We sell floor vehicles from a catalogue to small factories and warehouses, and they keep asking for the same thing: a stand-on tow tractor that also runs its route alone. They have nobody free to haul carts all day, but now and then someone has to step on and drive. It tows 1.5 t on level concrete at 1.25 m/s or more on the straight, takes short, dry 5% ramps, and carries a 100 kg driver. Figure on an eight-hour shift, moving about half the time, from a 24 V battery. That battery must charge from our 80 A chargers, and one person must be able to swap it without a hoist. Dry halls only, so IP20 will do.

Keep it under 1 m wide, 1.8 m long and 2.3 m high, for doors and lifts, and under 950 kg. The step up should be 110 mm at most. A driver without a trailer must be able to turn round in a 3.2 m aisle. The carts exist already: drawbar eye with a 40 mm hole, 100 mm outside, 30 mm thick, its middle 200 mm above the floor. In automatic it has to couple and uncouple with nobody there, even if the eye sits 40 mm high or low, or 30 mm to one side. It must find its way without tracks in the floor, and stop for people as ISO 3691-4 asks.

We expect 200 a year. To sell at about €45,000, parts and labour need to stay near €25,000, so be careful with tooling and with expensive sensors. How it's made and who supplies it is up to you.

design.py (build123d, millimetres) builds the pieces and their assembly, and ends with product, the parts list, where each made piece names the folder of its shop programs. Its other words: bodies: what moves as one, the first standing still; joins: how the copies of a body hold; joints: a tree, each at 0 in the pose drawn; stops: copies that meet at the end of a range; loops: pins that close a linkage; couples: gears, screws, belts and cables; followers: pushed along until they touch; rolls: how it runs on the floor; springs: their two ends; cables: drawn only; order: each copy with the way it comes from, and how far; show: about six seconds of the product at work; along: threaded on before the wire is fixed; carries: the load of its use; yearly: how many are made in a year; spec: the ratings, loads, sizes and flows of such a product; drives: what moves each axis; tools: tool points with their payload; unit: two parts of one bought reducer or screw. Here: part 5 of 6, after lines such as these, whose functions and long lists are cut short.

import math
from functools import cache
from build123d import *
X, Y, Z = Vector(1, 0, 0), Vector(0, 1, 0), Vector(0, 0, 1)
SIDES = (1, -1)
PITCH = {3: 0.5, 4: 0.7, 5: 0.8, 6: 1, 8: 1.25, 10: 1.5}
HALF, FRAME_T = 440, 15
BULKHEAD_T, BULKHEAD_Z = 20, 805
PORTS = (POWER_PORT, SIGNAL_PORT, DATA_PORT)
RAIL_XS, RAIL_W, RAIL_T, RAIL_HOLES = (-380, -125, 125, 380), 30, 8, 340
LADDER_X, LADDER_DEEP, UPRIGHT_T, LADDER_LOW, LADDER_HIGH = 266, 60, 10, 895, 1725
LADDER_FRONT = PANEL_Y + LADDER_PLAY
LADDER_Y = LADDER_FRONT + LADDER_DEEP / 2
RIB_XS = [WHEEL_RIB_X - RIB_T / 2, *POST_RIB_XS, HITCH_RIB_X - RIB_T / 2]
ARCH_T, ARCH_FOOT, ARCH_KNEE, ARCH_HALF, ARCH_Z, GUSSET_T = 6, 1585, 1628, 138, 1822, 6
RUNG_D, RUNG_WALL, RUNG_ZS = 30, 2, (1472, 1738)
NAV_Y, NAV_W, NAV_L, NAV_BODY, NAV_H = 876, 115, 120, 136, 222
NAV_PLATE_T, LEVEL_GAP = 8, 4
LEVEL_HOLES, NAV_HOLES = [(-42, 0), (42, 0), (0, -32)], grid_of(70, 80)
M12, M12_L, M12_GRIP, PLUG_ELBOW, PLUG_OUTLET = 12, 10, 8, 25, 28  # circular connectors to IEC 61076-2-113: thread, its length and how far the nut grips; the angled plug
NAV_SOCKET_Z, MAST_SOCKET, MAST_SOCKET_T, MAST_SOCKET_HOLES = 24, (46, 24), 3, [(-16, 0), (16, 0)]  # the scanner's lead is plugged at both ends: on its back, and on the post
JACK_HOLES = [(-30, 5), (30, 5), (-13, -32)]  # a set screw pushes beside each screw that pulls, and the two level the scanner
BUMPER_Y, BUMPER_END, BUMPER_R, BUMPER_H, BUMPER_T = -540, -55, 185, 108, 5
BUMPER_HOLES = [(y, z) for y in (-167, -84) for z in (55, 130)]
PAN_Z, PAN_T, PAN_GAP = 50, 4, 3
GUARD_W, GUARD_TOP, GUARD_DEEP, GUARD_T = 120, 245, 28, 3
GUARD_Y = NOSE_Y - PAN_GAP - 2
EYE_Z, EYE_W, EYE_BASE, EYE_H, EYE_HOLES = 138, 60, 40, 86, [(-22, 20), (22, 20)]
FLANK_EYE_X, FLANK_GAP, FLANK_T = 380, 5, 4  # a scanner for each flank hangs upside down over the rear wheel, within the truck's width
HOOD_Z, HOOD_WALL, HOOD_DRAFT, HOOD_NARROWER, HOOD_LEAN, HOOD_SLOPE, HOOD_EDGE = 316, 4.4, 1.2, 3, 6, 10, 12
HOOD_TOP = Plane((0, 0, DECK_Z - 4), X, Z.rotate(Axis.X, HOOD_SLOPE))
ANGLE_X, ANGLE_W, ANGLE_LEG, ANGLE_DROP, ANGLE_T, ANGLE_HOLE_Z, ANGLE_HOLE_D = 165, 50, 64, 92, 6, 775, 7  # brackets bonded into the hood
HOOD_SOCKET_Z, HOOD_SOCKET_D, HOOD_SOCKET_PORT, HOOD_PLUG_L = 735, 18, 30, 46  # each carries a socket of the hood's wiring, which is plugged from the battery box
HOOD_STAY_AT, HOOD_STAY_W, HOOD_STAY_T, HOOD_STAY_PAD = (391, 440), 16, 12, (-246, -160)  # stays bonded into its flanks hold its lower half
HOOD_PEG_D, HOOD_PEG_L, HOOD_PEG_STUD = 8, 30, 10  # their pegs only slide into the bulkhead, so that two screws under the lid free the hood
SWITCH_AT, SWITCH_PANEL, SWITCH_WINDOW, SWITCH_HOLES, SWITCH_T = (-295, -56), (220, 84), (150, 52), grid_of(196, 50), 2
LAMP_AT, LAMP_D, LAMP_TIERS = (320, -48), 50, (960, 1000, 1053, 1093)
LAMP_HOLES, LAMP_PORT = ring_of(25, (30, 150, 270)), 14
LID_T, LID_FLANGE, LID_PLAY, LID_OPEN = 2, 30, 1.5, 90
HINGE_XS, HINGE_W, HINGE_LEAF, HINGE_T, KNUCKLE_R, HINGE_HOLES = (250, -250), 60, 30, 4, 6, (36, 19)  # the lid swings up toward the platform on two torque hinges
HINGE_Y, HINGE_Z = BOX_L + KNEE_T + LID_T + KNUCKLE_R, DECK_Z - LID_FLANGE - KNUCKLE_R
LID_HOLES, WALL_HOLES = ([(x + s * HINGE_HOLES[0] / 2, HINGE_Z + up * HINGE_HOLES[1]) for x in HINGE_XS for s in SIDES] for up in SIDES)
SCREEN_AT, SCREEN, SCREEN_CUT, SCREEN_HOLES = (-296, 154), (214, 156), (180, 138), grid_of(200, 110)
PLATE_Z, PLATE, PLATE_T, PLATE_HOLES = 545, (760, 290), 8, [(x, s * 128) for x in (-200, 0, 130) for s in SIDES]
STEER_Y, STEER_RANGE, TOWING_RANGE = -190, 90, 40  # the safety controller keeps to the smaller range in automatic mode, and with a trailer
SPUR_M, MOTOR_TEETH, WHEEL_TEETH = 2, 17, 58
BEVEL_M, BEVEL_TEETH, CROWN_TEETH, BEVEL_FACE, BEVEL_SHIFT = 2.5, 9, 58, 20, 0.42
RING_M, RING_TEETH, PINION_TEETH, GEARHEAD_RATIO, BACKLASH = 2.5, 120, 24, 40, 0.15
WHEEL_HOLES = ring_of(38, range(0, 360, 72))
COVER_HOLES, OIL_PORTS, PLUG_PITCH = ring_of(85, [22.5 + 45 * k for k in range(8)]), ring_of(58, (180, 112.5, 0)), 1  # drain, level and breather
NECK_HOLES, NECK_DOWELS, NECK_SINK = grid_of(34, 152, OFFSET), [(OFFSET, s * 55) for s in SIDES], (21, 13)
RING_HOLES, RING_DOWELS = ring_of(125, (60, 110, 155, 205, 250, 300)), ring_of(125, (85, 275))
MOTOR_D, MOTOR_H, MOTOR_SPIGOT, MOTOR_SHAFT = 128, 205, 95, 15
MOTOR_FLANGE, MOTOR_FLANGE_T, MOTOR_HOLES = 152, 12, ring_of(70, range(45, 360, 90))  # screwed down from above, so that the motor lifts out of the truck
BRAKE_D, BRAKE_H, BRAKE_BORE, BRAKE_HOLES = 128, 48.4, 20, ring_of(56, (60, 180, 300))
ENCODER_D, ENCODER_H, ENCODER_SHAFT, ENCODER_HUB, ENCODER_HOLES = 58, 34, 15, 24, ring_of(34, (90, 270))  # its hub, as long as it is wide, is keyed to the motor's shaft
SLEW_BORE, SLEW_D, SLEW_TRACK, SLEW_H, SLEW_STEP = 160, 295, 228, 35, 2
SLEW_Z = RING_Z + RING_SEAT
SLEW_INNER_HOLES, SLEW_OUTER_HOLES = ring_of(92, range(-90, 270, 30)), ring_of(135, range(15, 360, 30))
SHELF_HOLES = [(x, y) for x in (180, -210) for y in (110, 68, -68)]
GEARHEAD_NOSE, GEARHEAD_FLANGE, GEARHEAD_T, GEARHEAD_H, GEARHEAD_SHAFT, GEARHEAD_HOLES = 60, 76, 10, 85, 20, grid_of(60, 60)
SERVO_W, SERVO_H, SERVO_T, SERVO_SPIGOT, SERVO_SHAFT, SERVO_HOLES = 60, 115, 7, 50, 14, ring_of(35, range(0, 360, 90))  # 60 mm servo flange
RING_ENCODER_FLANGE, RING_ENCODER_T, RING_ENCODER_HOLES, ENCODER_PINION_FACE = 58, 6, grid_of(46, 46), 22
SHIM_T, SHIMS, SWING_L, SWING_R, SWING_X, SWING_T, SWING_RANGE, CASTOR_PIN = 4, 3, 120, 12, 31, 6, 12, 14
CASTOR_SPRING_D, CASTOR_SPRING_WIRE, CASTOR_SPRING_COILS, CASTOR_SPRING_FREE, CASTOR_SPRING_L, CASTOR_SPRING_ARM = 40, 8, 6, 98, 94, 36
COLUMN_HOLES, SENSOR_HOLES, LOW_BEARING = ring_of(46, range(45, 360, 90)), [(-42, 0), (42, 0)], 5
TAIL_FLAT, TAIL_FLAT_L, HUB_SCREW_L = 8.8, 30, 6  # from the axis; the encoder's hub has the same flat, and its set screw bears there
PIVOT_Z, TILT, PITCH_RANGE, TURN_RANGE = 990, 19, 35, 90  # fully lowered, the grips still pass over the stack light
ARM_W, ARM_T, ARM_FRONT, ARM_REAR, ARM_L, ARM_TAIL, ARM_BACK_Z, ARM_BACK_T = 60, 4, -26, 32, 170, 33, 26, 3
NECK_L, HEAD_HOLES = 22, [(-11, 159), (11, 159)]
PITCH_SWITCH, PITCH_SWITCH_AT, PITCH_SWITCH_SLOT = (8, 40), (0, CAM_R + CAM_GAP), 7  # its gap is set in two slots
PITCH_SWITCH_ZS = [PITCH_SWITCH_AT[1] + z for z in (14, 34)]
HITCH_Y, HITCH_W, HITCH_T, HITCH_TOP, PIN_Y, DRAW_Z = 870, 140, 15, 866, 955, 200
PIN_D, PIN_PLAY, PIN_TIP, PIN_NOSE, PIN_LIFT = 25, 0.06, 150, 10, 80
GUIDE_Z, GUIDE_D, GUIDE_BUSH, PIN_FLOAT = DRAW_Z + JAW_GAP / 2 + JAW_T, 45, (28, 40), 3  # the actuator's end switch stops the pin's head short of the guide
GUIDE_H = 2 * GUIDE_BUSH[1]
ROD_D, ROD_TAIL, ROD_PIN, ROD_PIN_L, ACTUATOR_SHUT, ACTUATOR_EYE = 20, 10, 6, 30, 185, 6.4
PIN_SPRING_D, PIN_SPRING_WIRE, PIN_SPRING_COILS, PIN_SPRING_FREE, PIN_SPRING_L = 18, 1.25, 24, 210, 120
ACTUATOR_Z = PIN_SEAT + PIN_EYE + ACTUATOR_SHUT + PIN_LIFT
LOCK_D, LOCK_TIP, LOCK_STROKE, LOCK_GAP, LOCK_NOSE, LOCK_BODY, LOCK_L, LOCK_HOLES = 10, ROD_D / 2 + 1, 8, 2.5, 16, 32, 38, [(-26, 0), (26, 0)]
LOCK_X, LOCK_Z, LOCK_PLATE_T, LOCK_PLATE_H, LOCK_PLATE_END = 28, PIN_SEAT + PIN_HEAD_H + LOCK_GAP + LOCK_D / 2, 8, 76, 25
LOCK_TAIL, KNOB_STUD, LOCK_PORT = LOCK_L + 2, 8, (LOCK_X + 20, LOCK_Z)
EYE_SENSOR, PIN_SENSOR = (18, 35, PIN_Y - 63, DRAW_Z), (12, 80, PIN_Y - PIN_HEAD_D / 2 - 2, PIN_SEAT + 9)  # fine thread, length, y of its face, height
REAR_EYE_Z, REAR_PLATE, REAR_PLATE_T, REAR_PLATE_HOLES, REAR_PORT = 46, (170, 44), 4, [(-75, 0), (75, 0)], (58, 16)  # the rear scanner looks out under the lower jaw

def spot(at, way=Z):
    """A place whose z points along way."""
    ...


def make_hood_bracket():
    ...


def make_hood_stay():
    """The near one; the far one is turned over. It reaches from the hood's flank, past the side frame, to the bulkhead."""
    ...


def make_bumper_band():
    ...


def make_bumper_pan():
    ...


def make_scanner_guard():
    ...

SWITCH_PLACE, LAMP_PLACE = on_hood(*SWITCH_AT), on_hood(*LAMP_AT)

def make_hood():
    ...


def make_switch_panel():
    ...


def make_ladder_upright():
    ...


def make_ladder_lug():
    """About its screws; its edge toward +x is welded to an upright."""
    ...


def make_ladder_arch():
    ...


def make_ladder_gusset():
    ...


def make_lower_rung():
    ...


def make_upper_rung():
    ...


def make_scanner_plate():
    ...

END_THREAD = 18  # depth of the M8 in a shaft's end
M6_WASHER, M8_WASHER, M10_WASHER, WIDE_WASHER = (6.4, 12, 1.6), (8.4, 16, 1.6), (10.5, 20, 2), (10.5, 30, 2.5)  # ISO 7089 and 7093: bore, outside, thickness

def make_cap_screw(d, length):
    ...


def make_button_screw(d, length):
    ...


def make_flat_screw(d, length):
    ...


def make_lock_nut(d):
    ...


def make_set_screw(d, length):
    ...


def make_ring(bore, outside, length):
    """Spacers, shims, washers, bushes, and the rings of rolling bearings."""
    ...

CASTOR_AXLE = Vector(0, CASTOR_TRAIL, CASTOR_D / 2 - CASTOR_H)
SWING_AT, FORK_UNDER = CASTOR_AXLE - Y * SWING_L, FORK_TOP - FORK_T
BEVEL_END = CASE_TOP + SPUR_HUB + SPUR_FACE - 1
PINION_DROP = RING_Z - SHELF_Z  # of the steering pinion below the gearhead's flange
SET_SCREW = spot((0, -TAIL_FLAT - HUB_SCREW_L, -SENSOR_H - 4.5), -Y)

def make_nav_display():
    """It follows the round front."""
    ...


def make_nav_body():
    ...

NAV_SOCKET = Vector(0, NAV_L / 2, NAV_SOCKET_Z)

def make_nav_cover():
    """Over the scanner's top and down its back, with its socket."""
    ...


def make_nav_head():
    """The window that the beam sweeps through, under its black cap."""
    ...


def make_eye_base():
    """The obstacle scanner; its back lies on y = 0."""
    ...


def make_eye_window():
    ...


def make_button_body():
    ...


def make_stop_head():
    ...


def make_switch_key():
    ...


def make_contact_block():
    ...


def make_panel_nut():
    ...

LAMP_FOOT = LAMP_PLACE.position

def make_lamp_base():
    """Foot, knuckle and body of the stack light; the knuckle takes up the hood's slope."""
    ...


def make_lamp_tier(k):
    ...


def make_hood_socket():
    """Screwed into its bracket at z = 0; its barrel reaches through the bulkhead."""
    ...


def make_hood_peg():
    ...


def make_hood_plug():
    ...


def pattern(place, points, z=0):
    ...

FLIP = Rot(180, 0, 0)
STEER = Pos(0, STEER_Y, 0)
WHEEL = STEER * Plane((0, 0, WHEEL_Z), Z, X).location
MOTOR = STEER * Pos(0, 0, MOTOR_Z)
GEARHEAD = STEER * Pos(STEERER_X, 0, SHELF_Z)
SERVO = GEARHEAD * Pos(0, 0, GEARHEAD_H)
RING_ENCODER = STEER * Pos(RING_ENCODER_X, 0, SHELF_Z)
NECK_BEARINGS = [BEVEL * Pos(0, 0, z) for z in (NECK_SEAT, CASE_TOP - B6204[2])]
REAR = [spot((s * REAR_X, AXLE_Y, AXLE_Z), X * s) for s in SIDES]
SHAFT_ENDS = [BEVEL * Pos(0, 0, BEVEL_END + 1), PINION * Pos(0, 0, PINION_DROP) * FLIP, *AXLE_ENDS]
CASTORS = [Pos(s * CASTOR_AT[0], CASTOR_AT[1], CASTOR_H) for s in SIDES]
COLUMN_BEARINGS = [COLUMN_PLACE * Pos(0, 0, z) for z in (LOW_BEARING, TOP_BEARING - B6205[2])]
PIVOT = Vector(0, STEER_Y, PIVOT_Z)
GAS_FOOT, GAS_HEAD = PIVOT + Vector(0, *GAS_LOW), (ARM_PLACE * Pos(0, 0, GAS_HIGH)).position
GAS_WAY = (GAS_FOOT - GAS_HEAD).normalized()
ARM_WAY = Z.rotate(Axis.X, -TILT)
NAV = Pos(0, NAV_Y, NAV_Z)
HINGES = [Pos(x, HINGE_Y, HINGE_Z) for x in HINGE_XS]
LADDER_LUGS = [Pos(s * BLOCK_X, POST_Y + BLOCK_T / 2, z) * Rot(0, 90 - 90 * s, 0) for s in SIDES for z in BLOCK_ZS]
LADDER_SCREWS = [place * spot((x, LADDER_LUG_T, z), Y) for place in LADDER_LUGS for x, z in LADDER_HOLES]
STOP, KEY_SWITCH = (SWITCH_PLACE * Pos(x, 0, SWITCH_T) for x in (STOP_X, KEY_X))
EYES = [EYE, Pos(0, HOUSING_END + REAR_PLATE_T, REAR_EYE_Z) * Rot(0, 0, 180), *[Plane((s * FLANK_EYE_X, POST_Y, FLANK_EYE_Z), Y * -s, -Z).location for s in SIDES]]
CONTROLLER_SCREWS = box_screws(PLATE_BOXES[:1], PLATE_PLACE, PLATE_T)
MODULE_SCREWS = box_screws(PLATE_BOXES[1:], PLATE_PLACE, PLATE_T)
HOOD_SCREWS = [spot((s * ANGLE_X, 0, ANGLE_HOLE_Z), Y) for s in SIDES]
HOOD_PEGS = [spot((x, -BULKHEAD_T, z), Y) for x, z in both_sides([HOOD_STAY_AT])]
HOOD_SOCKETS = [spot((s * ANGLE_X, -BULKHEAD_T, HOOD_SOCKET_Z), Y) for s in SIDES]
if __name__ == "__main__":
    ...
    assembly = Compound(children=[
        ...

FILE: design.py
        *[Pos(s * (LADDER_X + UPRIGHT_T / 2), 0, 0) * make_ladder_upright() for s in SIDES],  # Ladder upright
        *[place * make_ladder_lug() for place in LADDER_LUGS],  # Ladder lug
        Pos(0, LADDER_Y, 0) * make_ladder_arch(),  # Ladder arch-1
        *[Pos(0, LADDER_FRONT + GUSSET_T, 0) * Rot(0, 0, a) * make_ladder_gusset() for a in (0, 180)],  # Ladder gusset
        Pos(0, LADDER_Y, RUNG_ZS[0]) * make_lower_rung(),  # Lower rung-1
        Pos(0, LADDER_Y, RUNG_ZS[1]) * make_upper_rung(),  # Upper rung-1
        *[place * make_ring(*M8_WASHER) for place in LADDER_SCREWS],  # Ladder washer
        *[place * Pos(0, 0, M8_WASHER[2]) * make_cap_screw(8, 20) for place in LADDER_SCREWS],  # Ladder screw with thread lock
        NAV * Pos(0, 0, -NAV_PLATE_T) * make_scanner_plate(),  # Scanner plate-1
        *[place * FLIP * make_set_screw(6, 12) for place in pattern(NAV, JACK_HOLES, -NAV_PLATE_T - 12)],  # Levelling set screw with thread lock
        *[place * FLIP * make_cap_screw(6, 16) for place in pattern(NAV, LEVEL_HOLES, -NAV_PLATE_T - LEVEL_GAP - ARCH_T)],  # Levelling screw
        NAV * make_nav_body(),  # Navigation lidar-1
        NAV * Pos(0, 0, NAV_BODY) * make_nav_head(),  # Navigation lidar window-1
        NAV * make_nav_display(),  # Navigation lidar display-1
        NAV * make_nav_cover(),  # Navigation lidar cover-1
        *[place * FLIP * make_flat_screw(6, 16) for place in pattern(NAV, NAV_HOLES, -NAV_PLATE_T)],  # Lidar screw
        Location() * make_bumper_band(),  # Bumper band-1
        Pos(0, 0, PAN_Z) * make_bumper_pan(),  # Bumper pan-1
        Pos(0, GUARD_Y, PAN_Z + PAN_T) * make_scanner_guard(),  # Bumper guard-1
        *[place * make_eye_base() for place in EYES],  # Obstacle lidar
        *[place * Pos(0, -EYE_W / 2, EYE_BASE) * make_eye_window() for place in EYES],  # Obstacle lidar window
        *[place * spot((x, t, z), Y) * make_button_screw(4, 10) for place, t in zip(EYES, (GUARD_T, REAR_PLATE_T, FLANK_T, FLANK_T)) for x, z in EYE_HOLES],  # Guard screw with thread lock
        *[spot((s * (HALF + BUMPER_T), y, z), X * s) * make_button_screw(8, 20) for s in SIDES for y, z in BUMPER_HOLES],  # Bumper screw with thread lock
        Location() * make_hood(),  # Hood-1
        *[Pos(s * ANGLE_X, 0, 0) * make_hood_bracket() for s in SIDES],  # Hood bracket
        *[Pos(0, 0, HOOD_STAY_AT[1]) * Rot(0, a, 0) * make_hood_stay() for a in (0, 180)],  # Hood stay
        *[place * make_hood_socket() for place in HOOD_SOCKETS],  # Hood socket
        *[place * make_hood_peg() for place in HOOD_PEGS],  # Hood peg with thread lock
        *[place * Pos(0, 0, BULKHEAD_T) * make_hood_plug() for place in HOOD_SOCKETS],  # Hood plug
        *[place * make_ring(*M6_WASHER) for place in HOOD_SCREWS],  # Hood washer
        *[place * Pos(0, 0, M6_WASHER[2]) * make_cap_screw(6, 30) for place in HOOD_SCREWS],  # Hood screw
        SWITCH_PLACE * make_switch_panel(),  # Switch panel-1
        *[place * make_button_screw(4, 16) for place in pattern(SWITCH_PLACE, SWITCH_HOLES, SWITCH_T)],  # Switch panel screw
        *[place * FLIP * make_lock_nut(4) for place in pattern(SWITCH_PLACE, SWITCH_HOLES, -HOOD_WALL)],  # Switch panel nut
        STOP * make_button_body(),  # Emergency stop body-1
        STOP * make_stop_head(),  # Emergency stop button-1
        STOP * Pos(0, 0, -SWITCH_T) * make_panel_nut(),  # Emergency stop nut-1
        STOP * make_contact_block(),  # Emergency stop contacts-1
        KEY_SWITCH * make_button_body(),  # Key switch body-1
        KEY_SWITCH * make_switch_key(),  # Key switch key-1
        KEY_SWITCH * Pos(0, 0, -SWITCH_T) * make_panel_nut(),  # Key switch nut-1
        KEY_SWITCH * make_contact_block(),  # Key switch contacts-1
        LAMP_PLACE * make_lamp_base(),  # Stack light-1
        Pos(LAMP_FOOT.X, LAMP_FOOT.Y, LAMP_TIERS[0]) * make_lamp_tier(0),  # Stack light green tier-1
        Pos(LAMP_FOOT.X, LAMP_FOOT.Y, LAMP_TIERS[1]) * make_lamp_tier(1),  # Stack light white tier-1
        Pos(LAMP_FOOT.X, LAMP_FOOT.Y, LAMP_TIERS[2]) * make_lamp_tier(2),  # Stack light red tier-1
        *[place * FLIP * make_button_screw(4, 12) for place in pattern(LAMP_PLACE, LAMP_HOLES, -HOOD_WALL)],  # Stack light screw
    ])


# ---------------------------------------------------------------- product

BLACK, WHITE, AMBER, CYAN, CREAM = "#2b2b2d paint", "#ececee paint", "#d9a441 plastic", "#45cdf0 paint", "#e6d6a4 plastic"
DARK_PLASTIC = "#262628 plastic"
S235, C45, CRMO, CASE_STEEL, ALUMINIUM = "mild steel S235", "steel C45", "alloy steel 42CrMo4", "case-hardening steel 16MnCr5", "aluminium 6061-T6"
WHEEL_RATIO = WHEEL_TEETH / MOTOR_TEETH * CROWN_TEETH / BEVEL_TEETH  # 22 : 1
STEER_RATIO = RING_TEETH / PINION_TEETH * GEARHEAD_RATIO  # 200 : 1
TRACTION_NM, TRACTION_RPM, SERVO_NM, SERVO_RPM = 5.5, 2590, 0.64, 3000


def each(name, count, first=1):
    """The names of so many copies."""
    return [f"{name}-{first + k}" for k in range(count if isinstance(count, int) else len(count))]


def one(*names):
    return [f"{name}-1" for name in names]


def made(material, finish, *names):
    return {name: {"folder": name.lower().replace(" ", "_"), "material": material, "finish": finish} for name in names}


def standard(size, *names, **more):
    return {name: {"bought": size, **more} for name in names}


def unit(title, *parts):
    """The pieces of a bought unit: (name, material, finish, grams), and its threads if it has any."""
    return {name: {"bought": title, "material": material, "finish": finish, "grams": grams, **({"threads": threads[0]} if threads else {})} for name, material, finish, grams, *threads in parts}


def thread(d, depth, points, way, male=False, pitch=None):
    return [{"male": male, "d": d, "pitch": pitch or PITCH[d], "from": Vector(p), "to": Vector(p) + way * depth} for p in points]


def barrel_thread(size):
    return thread(size[0], size[1], [(0, 0, 0)], -Z, True, 1)


def level(points, z):
    return [(x, y, z) for x, y in points]


def put(names, way=None, travel=0):
    return {"put": [names] if isinstance(names, str) else names, **({"from": way, "travel": travel} if way is not None else {})}


def group(name, *steps):
    return {"group": name, "steps": list(steps)}


def joined(how, name, *others):
    return [[name, other, how] for other in others]


def hinge(name, on, at, axis, **more):
    return {"name": name, "type": "hinge", "on": on, "moves": name, "at": at.position if isinstance(at, Location) else at, "axis": axis, **more}


def rings(name, k):
    return [f"{name} inner ring-{k}", f"{name} outer ring-{k}"]


PANEL_THREAD, NUT_THREAD = thread(22, 12, [(0, 0, -13)], Z, True, 1.5), thread(22, 6, [(0, 0, 0)], -Z, pitch=1.5)
PLUG_THREAD = thread(10, 8, [(0, 0, 0)], -Z, True, PLUG_PITCH)
SLOPE_WAY = HOOD_TOP.z_dir
HAND = ("near", "far")

PIECES = {
    **made(S235, BLACK, "Floor plate", "Bulkhead", "Side frame", "Knee wall", "Skirt", "Drive shelf", "Drive plate", "Castor bracket", "Gusset", "Tiller mount", "Hood tab", "Battery rail", "Battery fence", "Socket bar", "Tray ledge", "Tread rail", "Axle housing", "Axle rib",
           "Back panel", "Heel plate", "Back post", "Ladder block", "Hitch plate", "Hitch stay", "Hitch jaw", "Hitch wing", "Pin guide", "Lock plate", "Hitch shroud", "Rear scanner plate", "Rear skid", "Flank bracket", "Bumper band", "Bumper pan", "Bumper guard",
           "Battery lid", "Tread plate", "Cushion board", "Deck plate", "Switch panel", "Ladder upright", "Ladder lug", "Ladder arch", "Ladder gusset", "Lower rung", "Upper rung", "Scanner plate",
           "Tiller column", "Tiller shaft", "Tiller cheek", "Tiller arm", "Arm back"),
    **made(S235, WHITE, "Side panel"),
    **made(S235, "zinc steel", "End washer", "Wheel shaft washer", "Castor shim", "Hood bracket", "Hood stay", "Tiller stop lever", "Actuator lug"),
    **made(C45, "blackened steel", "Rear hub", "Rear axle", "Hub sleeve", "Axle collar", "Pinion sleeve", "Outer pinion sleeve", "Setting sleeve", "Steering stop sleeve", "Drive hub", "Case cover"),
    **made(CRMO, "blackened steel", "Wheel shaft", "Steering ring gear", "Steering pinion", "Encoder pinion"),
    **made(CASE_STEEL, "ground steel", "Motor pinion", "Spur wheel"),
    **made(CRMO, "zinc steel", "Tow pin"),
    **made("cast iron", "dark grey paint", "Gear case"),
    **made(ALUMINIUM, "aluminium", "Gear tray", "Electrical plate", "Control tray"),
    **made("ABS", "#ececee plastic", "Hood"),
    **made("foam", "#303032 plastic", "Back cushion"),  # integral-skin polyurethane
    **made("HDPE", "black plastic", "Slide strip"),
    **made("FR4", "green", "IO board"),
    **standard("ISO4762 M3x16", "Board screw"),
    **standard("ISO4762 M4x8", "Screen screw"),
    **standard("ISO4762 M4x10", "Encoder screw with thread lock", "Tiller encoder screw with thread lock"),
    **standard("ISO4762 M4x14", "Servo screw"),
    **standard("ISO4762 M4x35", "Fan screw"),
    **standard("ISO4762 M5x10", "Module screw with nylon patch", "Computer screw with thread lock", "Socket screw with thread lock"),
    **standard("ISO4762 M5x12", "Lock screw with thread lock"),
    **standard("ISO4762 M5x16", "Ring encoder screw with thread lock"),
    **standard("ISO4762 M6x10", "Controller screw with thread lock", "Panel peg screw with thread lock"),
    **standard("ISO4762 M6x16", "Tray screw", "Levelling screw", "Rear stop screw with nylon patch", finish="blackened steel"),
    **standard("ISO4762 M6x20", "Case screw", "Gearhead screw"),
    **standard("ISO4762 M6x25", "Motor screw with thread lock"),
    **standard("ISO4762 M6x30", "Hood screw"),
    **standard("ISO4762 M6x45", "Actuator bolt"),
    **standard("ISO4762 M6x60", "Brake screw"),
    **standard("ISO4762 M8x16", "Skid screw with thread lock"),
    **standard("ISO4762 M8x20", "End screw with thread lock", "Plate screw"),
    **standard("ISO4762 M8x25", "Wheel shaft screw with thread lock"),
    **standard("ISO4762 M8x30", "Ring screw", "Castor screw"),
    **standard("ISO4762 M8x35", "Lug screw with thread lock"),
    **standard("ISO4762 M10x25", "Wheel screw", "Battery screw with thread lock"),
    **standard("ISO4762 M10x35", "Shelf screw with thread lock"),
    **standard("ISO4762 M10x40", "Inner slew screw", "Outer slew screw"),
    **standard("ISO4762 M10x60", "Neck screw with thread lock"),
    **standard("ISO4762 M10x80", "Steering stop screw"),
    **standard("ISO7380 M3x10", "Pitch switch screw with thread lock", finish="blackened steel"),
    **standard("ISO7380 M4x10", "Guard screw with thread lock", "Mast socket screw with thread lock"),
    **standard("ISO7380 M4x12", "Stack light screw"),
    **standard("ISO7380 M4x16", "Switch panel screw", finish="blackened steel"),
    **standard("ISO7380 M5x8", "Lid screw with thread lock", finish="blackened steel"),
    **standard("ISO7380 M5x10", "Rear plate screw with thread lock", finish="blackened steel"),
    **standard("ISO7380 M5x16", "Head screw with thread lock", "Hinge screw with thread lock", finish="blackened steel"),
    **standard("ISO7380 M6x10", "Shroud screw with thread lock", "Cushion screw with thread lock", finish="blackened steel"),
    **standard("ISO7380 M6x10", "Panel screw with thread lock", finish="zinc steel"),
    **standard("ISO7380 M8x20", "Bumper screw with thread lock", finish="zinc steel"),
    **standard("ISO7380 M8x30", "Column screw", finish="blackened steel"),
    **standard("ISO10642 M6x12", "Tread screw with thread lock"),
    **standard("ISO10642 M6x16", "Lidar screw", "Strip screw with thread lock"),
    **standard("ISO4762 M8x20", "Ladder screw with thread lock", finish="blackened steel"),
    **standard("ISO7089 M8", "Ladder washer", finish="blackened steel"),
    **standard("ISO7089 M6", "Hood washer"),
    **standard("ISO7089 M10", "Neck washer"),
    **standard("ISO10511 M4", "Switch panel nut"),
    **standard("ISO7040 M6", "Actuator nut"),
    **standard("ISO4026 M4x6", "Hub set screw with thread lock"),
    **standard("ISO4026 M6x12", "Levelling set screw with thread lock", finish="blackened steel"),
    **unit("slotted spring pin ISO 8752 6 x 30, heavy duty, 26.04 kN", ("Rod cross pin", "spring steel", "oiled spring steel", 3.945)),
    **standard("ISO2338 6x50", "Lower spring pin"),
    **standard("ISO2338 6x60", "Upper spring pin", finish="blackened steel"),
    **standard("ISO2338 8x20", "Drive dowel"),
    **standard("ISO2338 12x60", "Pitch pin", finish="blackened steel"),
    **standard("BEARING 6204", "Rear bearing inner ring", "Rear bearing outer ring", "Pinion bearing inner ring", "Pinion bearing outer ring"),  # sealed, 2RS: the bevel stage runs in oil, the spur stage over it in grease
    **standard("BEARING 6205", "Tiller bearing inner ring", "Tiller bearing outer ring"),
    **standard("ORING 155x1.5", "Case O-ring", material="rubber NBR"),
    **unit("cylindrical roller bearing NJ 204, 20 x 47 x 14, packed with grease", ("Pinion roller bearing inner ring", "bearing steel 100Cr6", "ground steel", 30), ("Pinion roller bearing outer ring", "bearing steel 100Cr6", "ground steel", 80)),
    **unit("taper roller bearing 30207, 35 x 72 x 18.25", ("Inner wheel bearing cup", "bearing steel 100Cr6", "ground steel", 110), ("Inner wheel bearing cone", "bearing steel 100Cr6", "ground steel", 220)),
    **unit("taper roller bearing 30206, 30 x 62 x 17.25", ("Outer wheel bearing cup", "bearing steel 100Cr6", "ground steel", 80), ("Outer wheel bearing cone", "bearing steel 100Cr6", "ground steel", 150)),
    **unit("sealed crossed roller slewing bearing 160 x 295 x 35, static 173 kN", ("Slewing bearing inner ring", "bearing steel", "ground steel", 4800),
           ("Slewing bearing outer ring", "bearing steel", "ground steel", 6600, thread(10, SLEW_H, level(SLEW_OUTER_HOLES, SLEW_H), -Z))),
    **unit("rotary shaft seal 45 x 72 x 8, type A, NBR", ("Shaft seal", "rubber NBR", "black rubber", 32)),
    **unit("sealing end cap 62 x 7, NBR on steel", ("End cap", "rubber NBR", "black rubber", 25)),
    **unit("screw plug DIN908 M10x1, steel, hexagon socket 5", ("Oil plug", S235, "zinc steel", 7, PLUG_THREAD)),
    **unit("breather plug M10x1, brass", ("Breather plug", "brass", "brass", 15, PLUG_THREAD)),
    **unit("flat sealing ring DIN 7603 10 x 14 x 1, copper", ("Plug sealing ring", "copper", "copper", 0.6)),
    **unit("shim ring 35 x 45 x 0.5, steel, DIN 988", ("Crown shim", "steel", "steel", 2)),
    **unit("shim ring 20 x 28 x 0.5, steel, DIN 988", ("Pinion shim", "steel", "steel", 1)),
    **unit("sealing washer 30 x 47 x 0.5 for a 47 mm bearing, steel", ("Grease shield", "steel", "steel", 4)),
    **unit("parallel key DIN 6885 A 6 x 6 x 20", ("Spur key", "steel C45", "steel", 5)),
    **unit("parallel key DIN 6885 A 10 x 8 x 22", ("Crown key", "steel C45", "steel", 12)),
    **standard("circlip DIN 471 for a 15 mm shaft", "Pinion circlip", material="spring steel", finish="blackened steel", grams=1, flexible=True),
    **standard("circlip DIN 471 for a 20 mm shaft", "Lever circlip", material="spring steel", finish="blackened steel", grams=1, flexible=True),
    **standard("circlip DIN 471 for a 25 mm shaft", "Tiller circlip", material="spring steel", finish="blackened steel", grams=2, flexible=True),
    **unit("sintered bronze bush 12 x 16 x 8", ("Pitch bush", "sintered bronze", "bronze", 5)),
    **standard("wave spring 43 x 51 x 0.6 for a 52 mm bore, four waves, free height 4.5, 195 N at 3", "Tiller wave spring", material="spring steel", finish="blackened steel", grams=3, flexible=True),
    **unit("friction washer 42 x 51.5 x 2, moulded brake lining", ("Tiller friction washer", "phenolic friction lining", "dark grey plastic", 3)),
    **unit("nylon spacer sleeve 6.2 x 10 x 14", ("Lower spring spacer", "PA6", "black plastic", 1)),
    **unit("nylon spacer sleeve 6.2 x 10 x 22", ("Upper spring spacer", "PA6", "black plastic", 1)),
    **unit("steel spacer sleeve 10.5 x 16 x 11", ("Battery sleeve", "steel", "zinc steel", 10)),
    **unit("wide washer ISO 7093, 10.5 x 30 x 2.5", ("Battery washer", "steel", "zinc steel", 12)),
    **unit("aluminium spacer sleeve 3.2 x 6 x 8", ("Board spacer", "aluminium", "aluminium", 1)),
    **unit("rubber grommet for a 60 mm hole", ("Port grommet", "rubber EPDM", "black rubber", 18)),
    **unit("rubber grommet for a 28 mm hole", ("Riser grommet", "rubber EPDM", "black rubber", 3)),
    **unit("long rubber grommet for a 20 mm hole", ("Hitch grommet", "rubber EPDM", "black rubber", 4)),
    **unit("short rubber grommet for a 20 mm hole", ("Post grommet", "rubber EPDM", "black rubber", 2)),
    **unit("diamond locating pin 8 x 20, hardened", ("Diamond pin", "steel", "ground steel", 7)),
    **unit("ribbed tube plug 60 x 40", ("Post plug", "LDPE", "black plastic", 14)),
    **unit("cast polyurethane tread 230 x 75, 92 Shore A, 1000 kg", ("Drive tyre", "polyurethane", AMBER, 1700)),
    **unit("cast polyurethane tread 130 x 80, 92 Shore A, 700 kg", ("Rear tyre", "polyurethane", AMBER, 520)),

    **unit(f"sprung swivel castor, top plate 135 x 110, 115 x 55 polyurethane, 400 kg, gives 25 mm on a trailing arm; compression spring, wire {CASTOR_SPRING_WIRE}, outside {CASTOR_SPRING_D}, {CASTOR_SPRING_COILS} coils, free length {CASTOR_SPRING_FREE}",
           ("Castor plate", "steel", "zinc steel", 1350), ("Castor fork", "steel", "zinc steel", 1500), ("Castor arm", "steel", "zinc steel", 580), ("Castor spring", "spring steel", "blackened steel", 280),
           ("Castor wheel", "polyurethane", AMBER, 1700)),
    **unit("lapped bevel gear pair, 9 and 58 teeth, module 2.5, case-hardened", ("Bevel pinion", "case-hardening steel 16MnCr5", "ground steel", 300, thread(8, END_THREAD, [(0, 0, BEVEL_END)], -Z)),
           ("Crown wheel", "case-hardening steel 16MnCr5", "ground steel", 1700)),
    **unit("permanent-magnet AC traction motor 24 V 1.5 kW, 78 A, 5.5 N m at 2590 rpm, IP54, with terminal box",
           ("Traction motor housing", "aluminium and steel", "black paint", 3400, thread(6, 14, level(BRAKE_HOLES, MOTOR_H), -Z)),
           ("Traction stator", "electrical steel and copper", "copper", 6200), ("Traction rotor", "steel", "steel", 3700)),
    **unit("spring-applied brake 16 N m, 24 V 30 W, bore 20, with two release screws", ("Brake body", "steel", "zinc steel", 2340, thread(4, 8, level(ENCODER_HOLES, BRAKE_H), -Z)), ("Brake disc", "steel hub, lined disc", "black", 255)),
    **unit("safety encoder PL d with keyed hollow shaft 15: an absolute single-turn channel for commutation, and a sine and cosine channel of 1024 lines, 24 V",
           ("Traction encoder", "aluminium", "black plastic", 190), ("Traction encoder hub", "steel", "steel", 70)),
    **unit("multi-turn absolute safety encoder PL d, two channels, keyed shaft 15, 24 V", ("Ring encoder", "aluminium", "aluminium", 420), ("Ring encoder shaft", "stainless steel", "steel", 240)),
    **unit("planetary gearbox, ratio 40, two stages, 60 N m", ("Steering gearhead", "steel", "aluminium", 1500, thread(4, 8, level(SERVO_HOLES, GEARHEAD_H), -Z)),
           ("Steering output shaft", "steel", "steel", 700, thread(8, END_THREAD, [(0, 0, PINION_DROP + 1)], Z)), ("Steering input shaft", "steel", "steel", 110)),
    **unit("servo motor 24 V 200 W, 0.64 N m at 3000 rpm, with multi-turn absolute encoder", ("Steering motor", "aluminium and steel", "black paint", 800), ("Steering rotor", "steel", "steel", 400)),
    **unit("electric linear actuator 24 V 2 A, 750 N, 12 mm/s, stroke 80, with soft start, 3 A current limit, end switches and potentiometer", ("Hitch actuator", "aluminium and zinc", "aluminium", 720), ("Hitch actuator rod", "stainless steel", "chrome", 230)),
    **standard(f"compression spring, wire {PIN_SPRING_WIRE}, outside {PIN_SPRING_D}, {PIN_SPRING_COILS} coils, free length {PIN_SPRING_FREE}", "Pin spring", material="spring steel", finish="zinc steel", grams=13, flexible=True),
    **unit("wrapped bush 25 x 28 x 40, steel with PTFE lining", ("Pin bush", "steel and PTFE", "steel", 35)),
    **unit("lever handle 10 x 63 with ball knob and M8 stud", ("Pin handle with thread lock", "steel", "zinc steel", 50, thread(8, 11, [(0, 0, 0)], -Z, True))),
    **unit("locking solenoid 24 V 0.6 A, bolt 10, stroke 8, locked by its spring, 3000 N across, with a position switch", ("Pin lock", "steel and copper", "zinc steel", 210),
           ("Pin lock bolt", "stainless steel", "steel", 65, thread(5, KNOB_STUD + 2, [(0, 0, LOCK_TAIL)], -Z))),
    **unit("mushroom knob 25 with M5 stud", ("Lock knob with thread lock", "steel", "zinc steel", 45, thread(5, KNOB_STUD, [(0, 0, 0)], -Z, True))),
    **unit("photoelectric switch M18x1 x 35, 24 V, upright line of light, background suppressed beyond 32 mm", ("Drawbar sensor", "brass", "chrome", 50, barrel_thread(EYE_SENSOR))),
    **unit("inductive proximity switch M12x1 x 80, 24 V, range 4 mm", ("Pin sensor", "brass", "chrome", 40, barrel_thread(PIN_SENSOR))),
    **unit("thin nut M18x1, brass", ("Drawbar sensor nut", "brass", "chrome", 8, thread(EYE_SENSOR[0], 4, [(0, 0, 0)], Z, pitch=1))),
    **unit("thin nut M12x1, brass", ("Pin sensor nut", "brass", "chrome", 5, thread(PIN_SENSOR[0], 4, [(0, 0, 0)], Z, pitch=1))),
    **unit("emergency stop station, 40 mm head, twist release, 2 NC, with terminals", ("Rear stop box", "PC", "yellow plastic", 170), ("Rear stop button", "PA6", "#d5301e plastic", 20)),
    **unit("gas spring with eyes 6/15, stroke 40, length 145, 350 N", ("Gas spring tube", S235, "black paint", 45), ("Gas spring rod", "steel C35", "chrome", 23)),
    **unit("hollow-shaft absolute safety encoder PL d, bore 20 with a flat, one channel on CAN and one on SSI", ("Tiller encoder", "aluminium", "black plastic", 180), ("Tiller encoder hub", "steel", "steel", 85, thread(4, HUB_SCREW_L, [SET_SCREW.position], Y))),
    **unit("inductive proximity switch 8 x 8 x 40, flush, 24 V, range 2 mm", ("Pitch switch", "brass", "chrome", 14, thread(3, PITCH_SWITCH[0], [(ARM_T - ARM_W / 2, PITCH_SWITCH_AT[0], z) for z in PITCH_SWITCH_ZS], X))),
    **unit("tiller head with throttle, horn button and rockers on CAN, and a belly button with contacts of its own, 24 V",
           ("Tiller head", "PA6-GF30", "#343436 plastic", 1350, thread(5, 14, [(x, ARM_FRONT + ARM_T, z) for x, z in HEAD_HOLES], Y)), ("Belly button", "PA6", "#a8181c plastic", 60),
           ("Throttle butterfly", "PA6", CREAM, 30), ("Horn button", "PA6", CREAM, 10), ("Hitch rocker", "PA6", CREAM, 5)),
    **unit("lithium iron phosphate battery 24 V 212 Ah with protection board, thermistor, main switch woken by the key, CAN, 175 A plug and charging port", ("Battery", "steel case", "#202022 paint", 90000)),
    **unit("charging socket 24 V 80 A, two poles and a pilot contact, with flange", ("Charging socket", "PA6 and copper", "black plastic", 130)),
    **unit("AC traction controller 24 V 250 A with safe torque off and encoder repeater, CAN", ("Traction controller", "aluminium and plastic", "black plastic", 1900)),
    **unit("main contactor 24 V 150 A with mirror contact", ("Main contactor", "PBT and copper", "grey plastic", 480)),
    **unit("fuse holder with 150 A main fuse and 15 A branch fuse", ("Fuse holder", "PBT and copper", "black plastic", 160)),
    **unit("fuse holder with 30 A fuse", ("Steering fuse holder", "PBT and copper", "black plastic", 50)),
    **unit("steering servo controller 24 V 40 A with safe torque off and encoder repeater, CAN", ("Steering controller", "aluminium and plastic", "black plastic", 400)),
    **unit("isolated DC converter 24 V to 24 V 250 W", ("DC converter", "aluminium", "aluminium", 620)),
    **unit("keyed panel socket M16, 12 poles, 3 A, with M18x1 seat", ("Hood socket", "brass", "chrome", 35, thread(HOOD_SOCKET_D, 10, [(0, 0, 0)], -Z, True, 1) + thread(16, 8, [(0, 0, BULKHEAD_T)], Z, True, 0.75))),
    **unit("keyed cable plug M16, 12 poles, 3 A", ("Hood plug", "brass and PA6", "black plastic", 30, thread(16, 8, [(0, 0, 0)], Z, pitch=0.75))),
    **unit("guide pin 8 x 30 with taper nose and M6 stud", ("Hood peg with thread lock", "steel", "zinc steel", 12, thread(6, HOOD_PEG_STUD, [(0, 0, 0)], -Z, True))),
    **unit("torque hinge 60 x 60, 5.5 N m, leaves offset by 2, stop at 90 degrees", ("Lid hinge", "steel", "blackened steel", 105),
           ("Lid hinge leaf", "steel", "blackened steel", 65, thread(5, HINGE_T, [(s * HINGE_HOLES[0] / 2, -KNUCKLE_R, HINGE_HOLES[1]) for s in SIDES], Y))),
    **unit("flange socket M12, Y-coded for 24 V and Ethernet, with its lead", ("Mast socket", "brass", "chrome", 40, thread(M12, M12_L, [(0, 0, MAST_SOCKET_T)], Z, True, 1))),
    **unit("angled cable plug M12, Y-coded for 24 V and Ethernet", ("Scanner plug", "brass and TPU", "black plastic", 18, thread(M12, M12_GRIP, [(0, 0, 0)], Z, pitch=1))),
    **unit("split clamp block for six cables", ("Cable clamp", "PA6", "black plastic", 130)),
    **unit("precharge module 24 V, relay and 10 ohm 50 W resistor", ("Precharge module", "aluminium", "aluminium", 110)),
    **unit("horn 24 V 0.3 A", ("Horn", "ABS", "black plastic", 150)),
    **unit("wireless bridge 24 V 4 W", ("Wireless bridge", "ABS", "white plastic", 180)),
    **unit("fanless navigation computer 24 V 35 W", ("Navigation computer", "aluminium", "aluminium", 1900)),
    **unit("programmable safety controller 24 V, 32 safe inputs, 8 safe outputs of 2 A, motion monitor for three encoders, Ethernet", ("Safety controller", "PA6", "yellow plastic", 650)),
    **unit("safety relay 24 V in its socket, force-guided contacts of 6 A", ("Hitch safety relay", "PA6 and copper", "yellow plastic", 90)),
    **unit("safety switching mat 846 x 420 x 8, four wires, 24 V", ("Floor mat", "rubber NBR", "black rubber", 3700)),
    **unit("fan 80 x 25, 24 V 2 W", ("Fan", "PBT", "black plastic", 85)),
    **unit("finger guard 80 x 80", ("Fan guard", "PA6", "black plastic", 8)),
    **unit("7 inch touch screen 24 V 6 W, with brass inserts", ("Touch screen", "ABS", "#77787c plastic", 620, thread(4, 7.5, level(SCREEN_HOLES, 0), Z)), ("Touch screen glass", "glass", "#c3cdee plastic", 70)),
    **unit("navigation laser scanner 360 degrees, 24 V 36 W, Ethernet", ("Navigation lidar", "aluminium", CYAN, 1750, thread(6, 10, level(NAV_HOLES, 0), Z)),
           ("Navigation lidar cover", "aluminium", DARK_PLASTIC, 250, thread(M12, M12_L, [NAV_SOCKET], Y, True, 1)),
           ("Navigation lidar window", "PC", DARK_PLASTIC, 390), ("Navigation lidar display", "PC", DARK_PLASTIC, 10)),
    **unit("safety laser scanner 270 degrees, 24 V 4 W, with switched protective and warning fields", ("Obstacle lidar", "aluminium", CYAN, 190, thread(4, 8, [(x, 0, z) for x, z in EYE_HOLES], -Y)), ("Obstacle lidar window", "PC", "black plastic", 60)),
    **unit("emergency stop button 22 mm, 56 mm head, twist release, 2 NC", ("Emergency stop body", "PA6", "#d5301e plastic", 14, PANEL_THREAD), ("Emergency stop button", "PA6", "#d5301e plastic", 22),
           ("Emergency stop nut", "PA6", "grey plastic", 4, NUT_THREAD), ("Emergency stop contacts", "PA6", "grey plastic", 28)),
    **unit("key switch 22 mm with positions off, manual and automatic", ("Key switch body", "zinc", "black plastic", 30, PANEL_THREAD), ("Key switch key", "brass", "chrome", 10),
           ("Key switch nut", "PA6", "grey plastic", 4, NUT_THREAD), ("Key switch contacts", "PA6", "grey plastic", 28)),
    **unit("LED stack light 24 V 3 W, three tiers, 50 mm, on a folding foot", ("Stack light", "ABS", "white plastic", 170, thread(4, 9, level(LAMP_HOLES, 0), Z)),
           ("Stack light green tier", "PC", "#3fe05a plastic", 35), ("Stack light white tier", "PC", "white plastic", 40), ("Stack light red tier", "PC", "#c0161c plastic", 35)),
}

HEAD = [*one("Tiller head", "Belly button", "Horn button"), *each("Throttle butterfly", 2), *each("Hitch rocker", 2)]
END_SCREWS = each("End screw with thread lock", SHAFT_ENDS)
BODIES = {
    "frame": one("Floor plate"),
    "steering": [*one("Gear case", "Case cover", "Case O-ring", "Breather plug", "End cap", "Shaft seal", "Inner wheel bearing cup", "Outer wheel bearing cup", "Gear tray", "Steering ring gear", "Traction motor housing", "Traction stator",
                      "Brake body", "Traction encoder", "Slewing bearing inner ring", "Steering stop sleeve", "Steering stop screw", "Pinion roller bearing outer ring", "Pinion bearing outer ring", "Outer pinion sleeve", "Grease shield"),
                 *each("Neck washer", NECK_HOLES), *each("Case screw", COVER_HOLES), *each("Oil plug", 2), *each("Plug sealing ring", OIL_PORTS),
                 *each("Drive dowel", 2), *each("Diamond pin", 2), *each("Neck screw with thread lock", NECK_HOLES), *each("Ring screw", RING_HOLES), *each("Motor screw with thread lock", MOTOR_HOLES), *each("Brake screw", BRAKE_HOLES), *each("Encoder screw with thread lock", 2),
                 *each("Inner slew screw", SLEW_INNER_HOLES[1:])],
    "drive wheel": [*one("Wheel shaft", "Inner wheel bearing cone", "Outer wheel bearing cone", "Crown shim", "Crown wheel", "Crown key", "Setting sleeve", "Drive hub", "Drive tyre", "Wheel shaft washer", "Wheel shaft screw with thread lock"),
                    *each("Wheel screw", WHEEL_HOLES)],
    "bevel shaft": [*one("Bevel pinion", "Pinion sleeve", "Spur key", "Spur wheel", "Pinion shim", "Pinion roller bearing inner ring", "Pinion bearing inner ring", "End washer"), END_SCREWS[0]],
    "traction rotor": one("Traction rotor", "Motor pinion", "Pinion circlip", "Brake disc", "Traction encoder hub"),
    "steering pinion": [*one("Steering output shaft", "Steering pinion"), "End washer-2", END_SCREWS[1]],
    "steering rotor": one("Steering rotor", "Steering input shaft"),
    "encoder pinion": [*one("Ring encoder shaft", "Encoder pinion"), "Pinion circlip-2"],
    **{f"{hand} rear wheel": [f"Rear hub-{k}", f"Rear tyre-{k}", *each("Rear bearing outer ring", 2, 2 * k - 1)] for k, hand in enumerate(HAND, 1)},
    **{f"{hand} castor swivel": [f"Castor fork-{k}", f"Castor spring-{k}"] for k, hand in enumerate(HAND, 1)},
    **{f"{hand} castor arm": [f"Castor arm-{k}"] for k, hand in enumerate(HAND, 1)},
    **{f"{hand} castor wheel": [f"Castor wheel-{k}"] for k, hand in enumerate(HAND, 1)},
    "tiller turn": [*one("Tiller shaft", "Tiller circlip", "Tiller stop lever", "Lever circlip", "Tiller encoder hub", "Hub set screw with thread lock", "Lower spring pin"),
                    *each("Tiller bearing inner ring", 2), *each("Tiller cheek", 2), *each("Pitch bush", 2), *each("Lower spring spacer", 2)],
    "tiller pitch": [*one("Tiller arm", "Arm back", "Pitch pin", "Upper spring pin", "Pitch switch"), *HEAD, *each("Upper spring spacer", 2), *each("Head screw with thread lock", 2), *each("Pitch switch screw with thread lock", 2)],
    "gas spring": one("Gas spring tube"),
    "gas spring rod": one("Gas spring rod"),
    "tow pin lift": one("Hitch actuator rod", "Rod cross pin"),
    "tow pin": one("Tow pin", "Pin handle with thread lock", "Pin spring"),
    "pin lock": one("Pin lock bolt", "Lock knob with thread lock"),
    "lid": [*one("Battery lid", "Touch screen", "Touch screen glass"), *each("Screen screw", SCREEN_HOLES), *each("Lid hinge leaf", HINGES), *each("Lid screw with thread lock", LID_HOLES)],
}

FRAMES, RIBS = each("Side frame", 2), each("Axle rib", 2 * len(RIB_XS))
JOINS = [  # the welds are MAG fillets
    *joined("weld", "Floor plate-1", *FRAMES, *one("Bulkhead", "Knee wall"), *each("Tread rail", RAIL_XS), *each("Battery rail", 2), *RIBS),
    *joined("weld", "Bulkhead-1", *FRAMES, *one("Drive shelf", "Tiller mount", "Tray ledge", "Socket bar", "Battery fence"), *each("Castor bracket", 2), *each("Gusset", 4)),
    *[[frame, other, "weld"] for frame in FRAMES for other in one("Knee wall", "Skirt", "Drive shelf", "Axle housing")],
    *[[a, b, "weld"] for k in (1, 2) for a, b in ((f"Side frame-{k}", f"Castor bracket-{k}"), (f"Castor bracket-{k}", f"Gusset-{k}"), ("Tiller mount-1", f"Gusset-{k + 2}"),
                                                  (f"Side frame-{k}", f"Hood tab-{k}"), (f"Back post-{k}", f"Ladder block-{2 * k - 1}"), (f"Back post-{k}", f"Ladder block-{2 * k}"))],
    *joined("weld", "Knee wall-1", "Tray ledge-2", "Socket bar-1", "Battery fence-2"),
    *joined("weld", "Axle housing-1", *RIBS, *each("Flank bracket", 2), *each("Back post", 2), *each("Heel plate", 2), *each("Hitch stay", 2), *one("Back panel", "Hitch plate")),
    *joined("weld", "Back panel-1", *each("Back post", 2), *each("Heel plate", 2), *each("Hitch stay", 2)),
    *joined("weld", "Hitch plate-1", *each("Hitch stay", 2), *each("Hitch jaw", 2), "Lock plate-1"),
    *[[wing, jaw, "weld"] for wing in each("Hitch wing", 2) for jaw in each("Hitch jaw", 2)],
    *joined("weld", "Hitch jaw-2", "Pin guide-1"),
    *joined("weld", "Bumper pan-1", *one("Bumper band", "Bumper guard")),
    *[[upright, other, "weld"] for k, upright in enumerate(each("Ladder upright", 2), 1) for other in ("Ladder arch-1", "Lower rung-1", f"Ladder gusset-{k}", *each("Ladder lug", 2, 2 * k - 1))],
    *joined("weld", "Ladder arch-1", "Upper rung-1", *each("Ladder gusset", 2)),
    *joined("weld", "Tiller shaft-1", *each("Tiller cheek", 2)),
    *joined("weld", "Tiller arm-1", "Arm back-1"),
    *[[f"Rear hub-{k}", other, "press"] for k in (1, 2) for other in each("Rear bearing outer ring", 2, 2 * k - 1)],
    *joined("press", "Gear case-1", *one("Shaft seal", "Inner wheel bearing cup", "Drive dowel", "Diamond pin")),
    *joined("press", "Case cover-1", *one("End cap", "Outer wheel bearing cup")),
    *joined("press", "Wheel shaft-1", *one("Inner wheel bearing cone", "Outer wheel bearing cone", "Crown wheel")),
    *joined("press", "Bevel pinion-1", *one("Pinion roller bearing inner ring", "Pinion bearing inner ring")),
    *joined("press", "Gear tray-1", "Drive dowel-2", "Diamond pin-2"),
    *joined("press", "Tiller column-1", *each("Tiller bearing outer ring", 2)),
    *joined("press", "Tiller shaft-1", *each("Tiller bearing inner ring", 2)),
    *[[f"Tiller cheek-{k}", other, "press"] for k in (1, 2) for other in (f"Pitch bush-{k}", "Lower spring pin-1")],
    *joined("press", "Tiller arm-1", *one("Pitch pin", "Upper spring pin")),
    *[[f"Back post-{k}", f"Post {part}-{k}", "press"] for k in (1, 2) for part in ("plug", "grommet")],
    *joined("press", "Bulkhead-1", *each("Port grommet", PORTS)),
    *joined("press", "Axle housing-1", *each("Riser grommet", 2), "Riser grommet-4"),
    *joined("press", "Hitch plate-1", *each("Hitch grommet", 2)),
    *joined("press", "Control tray-1", "Riser grommet-3"),
    *joined("press", "Pin guide-1", *each("Pin bush", 2)),
    *joined("press", "Hitch actuator rod-1", "Rod cross pin-1"),
    *[[f"{wheel} hub-{k}", f"{wheel} tyre-{k}", "glue"] for wheel, k in (("Drive", 1), ("Rear", 1), ("Rear", 2))],  # a wheel maker casts the treads onto the primed hubs
    *joined("glue", "Cushion board-1", "Back cushion-1"),
    *joined("glue", "Hood-1", *each("Hood bracket", 2), *each("Hood stay", 2)),
    *joined("rests", "Floor mat-1", "Tread plate-1"),
]

JOINTS = [
    hinge("steering", "frame", STEER * Pos(0, 0, SLEW_Z), Z, range=[-STEER_RANGE, STEER_RANGE]),
    hinge("drive wheel", "steering", WHEEL, X),
    hinge("bevel shaft", "steering", NECK_BEARINGS[0], Z),
    hinge("traction rotor", "steering", MOTOR, Z),
    hinge("steering pinion", "frame", GEARHEAD, Z),
    hinge("steering rotor", "frame", SERVO, Z),
    hinge("encoder pinion", "frame", RING_ENCODER, Z),
    *[hinge(f"{hand} rear wheel", "frame", place, X) for hand, place in zip(HAND, REAR)],
    *[hinge(f"{hand} castor swivel", "frame", place * Pos(0, 0, -20), Z) for hand, place in zip(HAND, CASTORS)],
    *[hinge(f"{hand} castor arm", f"{hand} castor swivel", place * Pos(SWING_AT), X, range=[0, SWING_RANGE]) for hand, place in zip(HAND, CASTORS)],
    *[hinge(f"{hand} castor wheel", f"{hand} castor arm", place * Pos(CASTOR_AXLE), X) for hand, place in zip(HAND, CASTORS)],
    hinge("tiller turn", "frame", COLUMN_BEARINGS[1], Z, range=[-TURN_RANGE, TURN_RANGE], holds_by=["Tiller friction washer-2", "Tiller shaft-1"]),  # its encoder commands the steering; no shaft joins the two
    hinge("tiller pitch", "tiller turn", PIVOT, -X, range=[0, PITCH_RANGE]),  # the pitch switch comes on at about 14 degrees, and is covered from 20; upright, it brakes
    hinge("gas spring", "tiller pitch", GAS_HEAD, X),
    {"name": "gas spring rod", "type": "slide", "on": "gas spring", "moves": "gas spring rod", "at": GAS_HEAD + GAS_WAY * 80, "axis": -GAS_WAY},
    {"name": "tow pin lift", "type": "slide", "on": "frame", "moves": "tow pin lift", "at": [0, PIN_Y, ACTUATOR_Z - ACTUATOR_SHUT + PIN_LIFT / 2], "axis": Z, "range": [0, PIN_LIFT], "after": {"pin lock": LOCK_STROKE}},
    {"name": "tow pin", "type": "slide", "on": "frame", "moves": "tow pin", "at": [0, PIN_Y, GUIDE_Z + GUIDE_H / 2], "axis": Z, "range": [0, PIN_LIFT], "after": {"pin lock": LOCK_STROKE}},
    {"name": "pin lock", "type": "slide", "on": "frame", "moves": "pin lock", "at": [LOCK_X + LOCK_L / 2, PIN_Y, LOCK_Z], "axis": X, "range": [0, LOCK_STROKE]},
    hinge("lid", "frame", (0, HINGE_Y, HINGE_Z), -X, range=[0, LID_OPEN], holds_by=one("Lid hinge leaf", "Lid hinge")),
]

CHASSIS_STEPS = [
    put("Floor plate-1"), put("Bulkhead-1", -Y, 60), put("Side frame-1", X, 60), put("Side frame-2", -X, 60), put("Tray ledge-1", Y, 100), put("Knee wall-1", Z, 800), put("Tray ledge-2", Z, 260),
    put(each("Battery rail", 2), Z, 800), {"put": ["Battery fence-1"], "path": [Y * 60, Z * 800]}, {"put": ["Battery fence-2"], "path": [-Y * 60, Z * 800]}, put("Socket bar-1", Z, 100),
    put(each("Castor bracket", 2), -Y, 220), put(each("Gusset", 2), -Y, 220), put("Drive shelf-1", -Y, 400), put("Tiller mount-1", Z, 60), put(each("Gusset", 2, 3), -Y, 280), put(each("Hood tab", 2), -Y, 100),
    put("Skirt-1", -Y, 220), put(each("Tread rail", RAIL_XS), Z, 100), put("Axle housing-1", Z, 150), put(RIBS, -Z, 150), put("Back panel-1", Z, 100), put(each("Back post", 2), Y, 120),
    put(each("Heel plate", 2), -Y, 100), put(each("Ladder block", 4), Y, 80), put(each("Flank bracket", 2), Z, 100), put(each("Hitch stay", 2), Y, 120), put("Hitch plate-1", Y, 100),
    group("coupling head", put("Hitch jaw-1"), put(each("Hitch wing", 2), Z, 80), put("Hitch jaw-2", Z, 60), put("Pin guide-1", Z, 60)),  # welded, then bored in line
    put("@coupling head", Y, 120), put("Lock plate-1", Y, 60),
]


def running_gear_steps(k, out):
    """A rear wheel and a castor."""
    return [
        group(f"rear wheel {k}", put(f"Rear hub-{k}"), put(f"Rear tyre-{k}", out, 100), put(rings("Rear bearing", 2 * k - 1), -out, 30), put(f"Hub sleeve-{k}", out, 80), put(rings("Rear bearing", 2 * k), out, 30)),
        put(f"@rear wheel {k}", -Z, 150), put(f"Axle collar-{k}", -Z, 100), put(f"Rear axle-{k}", out, 160), put(f"End washer-{k + 2}", -Z, 80), put(END_SCREWS[k + 1], -out, 30),
        *[put(f"Castor shim-{SHIMS * k - j}", -Z, 190) for j in range(SHIMS)], put([f"Castor {part}-{k}" for part in ("plate", "fork", "arm", "spring", "wheel")], -Z, 190), put(each("Castor screw", 4, 4 * k - 3), -Z, 190),
    ]


DRIVE_STEPS = [  # shims and setting sleeve are chosen at a trial fit; the neck is packed with grease, and the case is filled with gear oil to its level plug
    group("bevel shaft", put("Bevel pinion-1"), put("Pinion shim-1", Z, 100), put(rings("Pinion roller bearing", 1), Z, 100), put(one("Pinion sleeve", "Outer pinion sleeve"), Z, 80), put(rings("Pinion bearing", 1), Z, 70),
          put("Spur key-1", X, 20)),
    group("case cover", put("Case cover-1"), put("Outer wheel bearing cup-1", X, 50), put("Case O-ring-1", -X, 20), put(each("Plug sealing ring", OIL_PORTS), X, 40),
          put([*each("Oil plug", 2), "Breather plug-1"], X, 50)),
    group("motor", put(one("Traction motor housing", "Traction stator", "Traction rotor")), put("Motor pinion-1", -Z, 40), put("Pinion circlip-1", -Z, 20), put(one("Brake body", "Brake disc"), Z, 70),
          put(each("Brake screw", BRAKE_HOLES), Z, 70), put(one("Traction encoder", "Traction encoder hub"), Z, 30), put(each("Encoder screw with thread lock", 2), Z, 40)),
    group("drive wheel", put("Drive hub-1"), put("Drive tyre-1", -X, 100)),
    group("wheel shaft", put("Wheel shaft-1"), put("Crown shim-1", X, 90)),
    group("drive unit", put("Gear case-1"), put("Inner wheel bearing cup-1", -X, 50), put("Inner wheel bearing cone-1", -X, 50), put("Shaft seal-1", -X, 30), put("@wheel shaft", -X, 120),
          {"put": one("Crown key"), "path": [Z * 12, X * 60]}, put("Crown wheel-1", X, 70), put("Setting sleeve-1", X, 50), put("@case cover", X, 60), put(each("Case screw", COVER_HOLES), X, 60),
          put("Outer wheel bearing cone-1", X, 60), put("Wheel shaft washer-1", X, 40), put("Wheel shaft screw with thread lock-1", X, 50), put("End cap-1", X, 30),
          put("Grease shield-1", Z, 60), put("@bevel shaft", Z, 100), put(one("Drive dowel", "Diamond pin"), Z, 60), put("Gear tray-1", Z, 70), put(each("Neck washer", NECK_HOLES), Z, 30),
          put(each("Neck screw with thread lock", NECK_HOLES), Z, 90), put("Spur wheel-1", Z, 70), put("End washer-1", Z, 30), put(END_SCREWS[0], Z, 50), put(["Drive dowel-2", "Diamond pin-2"], Z, 30),
          put("Steering ring gear-1", Z, 30), put(each("Ring screw", RING_HOLES), Z, 60), put(one("Slewing bearing inner ring", "Slewing bearing outer ring"), Z, 30), put(each("Inner slew screw", SLEW_INNER_HOLES[1:]), Z, 70),
          put("Steering stop sleeve-1", Z, 40), put("Steering stop screw-1", Z, 100), put("@drive wheel", -X, 180), put(each("Wheel screw", WHEEL_HOLES), -X, 80),
          put("Drive plate-1", Z, 60), put(each("Outer slew screw", SLEW_OUTER_HOLES), Z, 60), put(one("Steering gearhead", "Steering output shaft", "Steering input shaft"), Z, 100),
          put(each("Gearhead screw", GEARHEAD_HOLES), Z, 120), put("Steering pinion-1", -Z, 50), put("End washer-2", -Z, 30), put(END_SCREWS[1], -Z, 40),
          put(one("Ring encoder", "Ring encoder shaft"), Z, 100), put(each("Ring encoder screw with thread lock", RING_ENCODER_HOLES), Z, 80), put("Encoder pinion-1", -Z, 50), put("Pinion circlip-2", -Z, 20)),
    put("@drive unit", -Z, 480), {"put": each("Shelf screw with thread lock", SHELF_HOLES), "path": [Z * 110, -Y * 400]},
    put(one("Steering motor", "Steering rotor"), Z, 50), put(each("Servo screw", SERVO_HOLES), Z, 130),
    {"put": ["@motor"], "path": [Z * 145, -Y * 400]}, {"put": each("Motor screw with thread lock", MOTOR_HOLES), "path": [Z * 310, -Y * 400]},
]

TILLER_STEPS = [
    group("tiller fork", put("Tiller shaft-1"), put(each("Tiller cheek", 2), Z, 40), put("Pitch bush-1", X, 20), put("Pitch bush-2", -X, 20)),
    group("tiller arm", put("Tiller arm-1"), put("Arm back-1", Y, 30), put("Pitch switch-1", -ARM_WAY, 110), put(each("Pitch switch screw with thread lock", 2), -X, 20)),
    group("tiller", put("Tiller column-1"), put("Deck plate-1", Z, 140), put(rings("Tiller bearing", 2), Z, 30), put("Tiller friction washer-1", Z, 20), put("Tiller wave spring-1", Z, 20),
          put("Tiller friction washer-2", Z, 20), put("@tiller fork", Z, 200), put(rings("Tiller bearing", 1), -Z, 80), put("Tiller circlip-1", -Z, 60),
          put("Tiller stop lever-1", -Z, 60), put("Lever circlip-1", -Z, 50)),
    put("@tiller", Z, 80), put(each("Column screw", COLUMN_HOLES), Z, 50), put(one("Tiller encoder", "Tiller encoder hub"), -Z, 50), put(each("Tiller encoder screw with thread lock", 2), -Z, 30),
    put("Hub set screw with thread lock-1", -Y, 30),
    put(one("Gas spring tube", "Gas spring rod"), Y, 60), put(each("Lower spring spacer", 2), Y, 40), put("Lower spring pin-1", X, 70),
    put("@tiller arm", ARM_WAY, 220), put("Pitch pin-1", X, 80), put(each("Upper spring spacer", 2), ARM_WAY, 60), put("Upper spring pin-1", X, 80),
    put(HEAD, ARM_WAY, 50), put(each("Head screw with thread lock", 2), X.cross(ARM_WAY), 30),
]

ELECTRIC_STEPS = [
    group("electrical plate", put("Electrical plate-1"), put(one("Traction controller", "Main contactor", "Fuse holder", "Steering fuse holder", "Steering controller", "DC converter", "Horn", "Wireless bridge", "Precharge module", "Cable clamp"), -Y, 30),
          put(each("Controller screw with thread lock", CONTROLLER_SCREWS) + each("Module screw with nylon patch", MODULE_SCREWS), -Y, 100)),
    put("@electrical plate", -Y, 380), put(each("Plate screw", PLATE_HOLES), -Y, 100), put(each("Port grommet", PORTS), Y, 40),
]
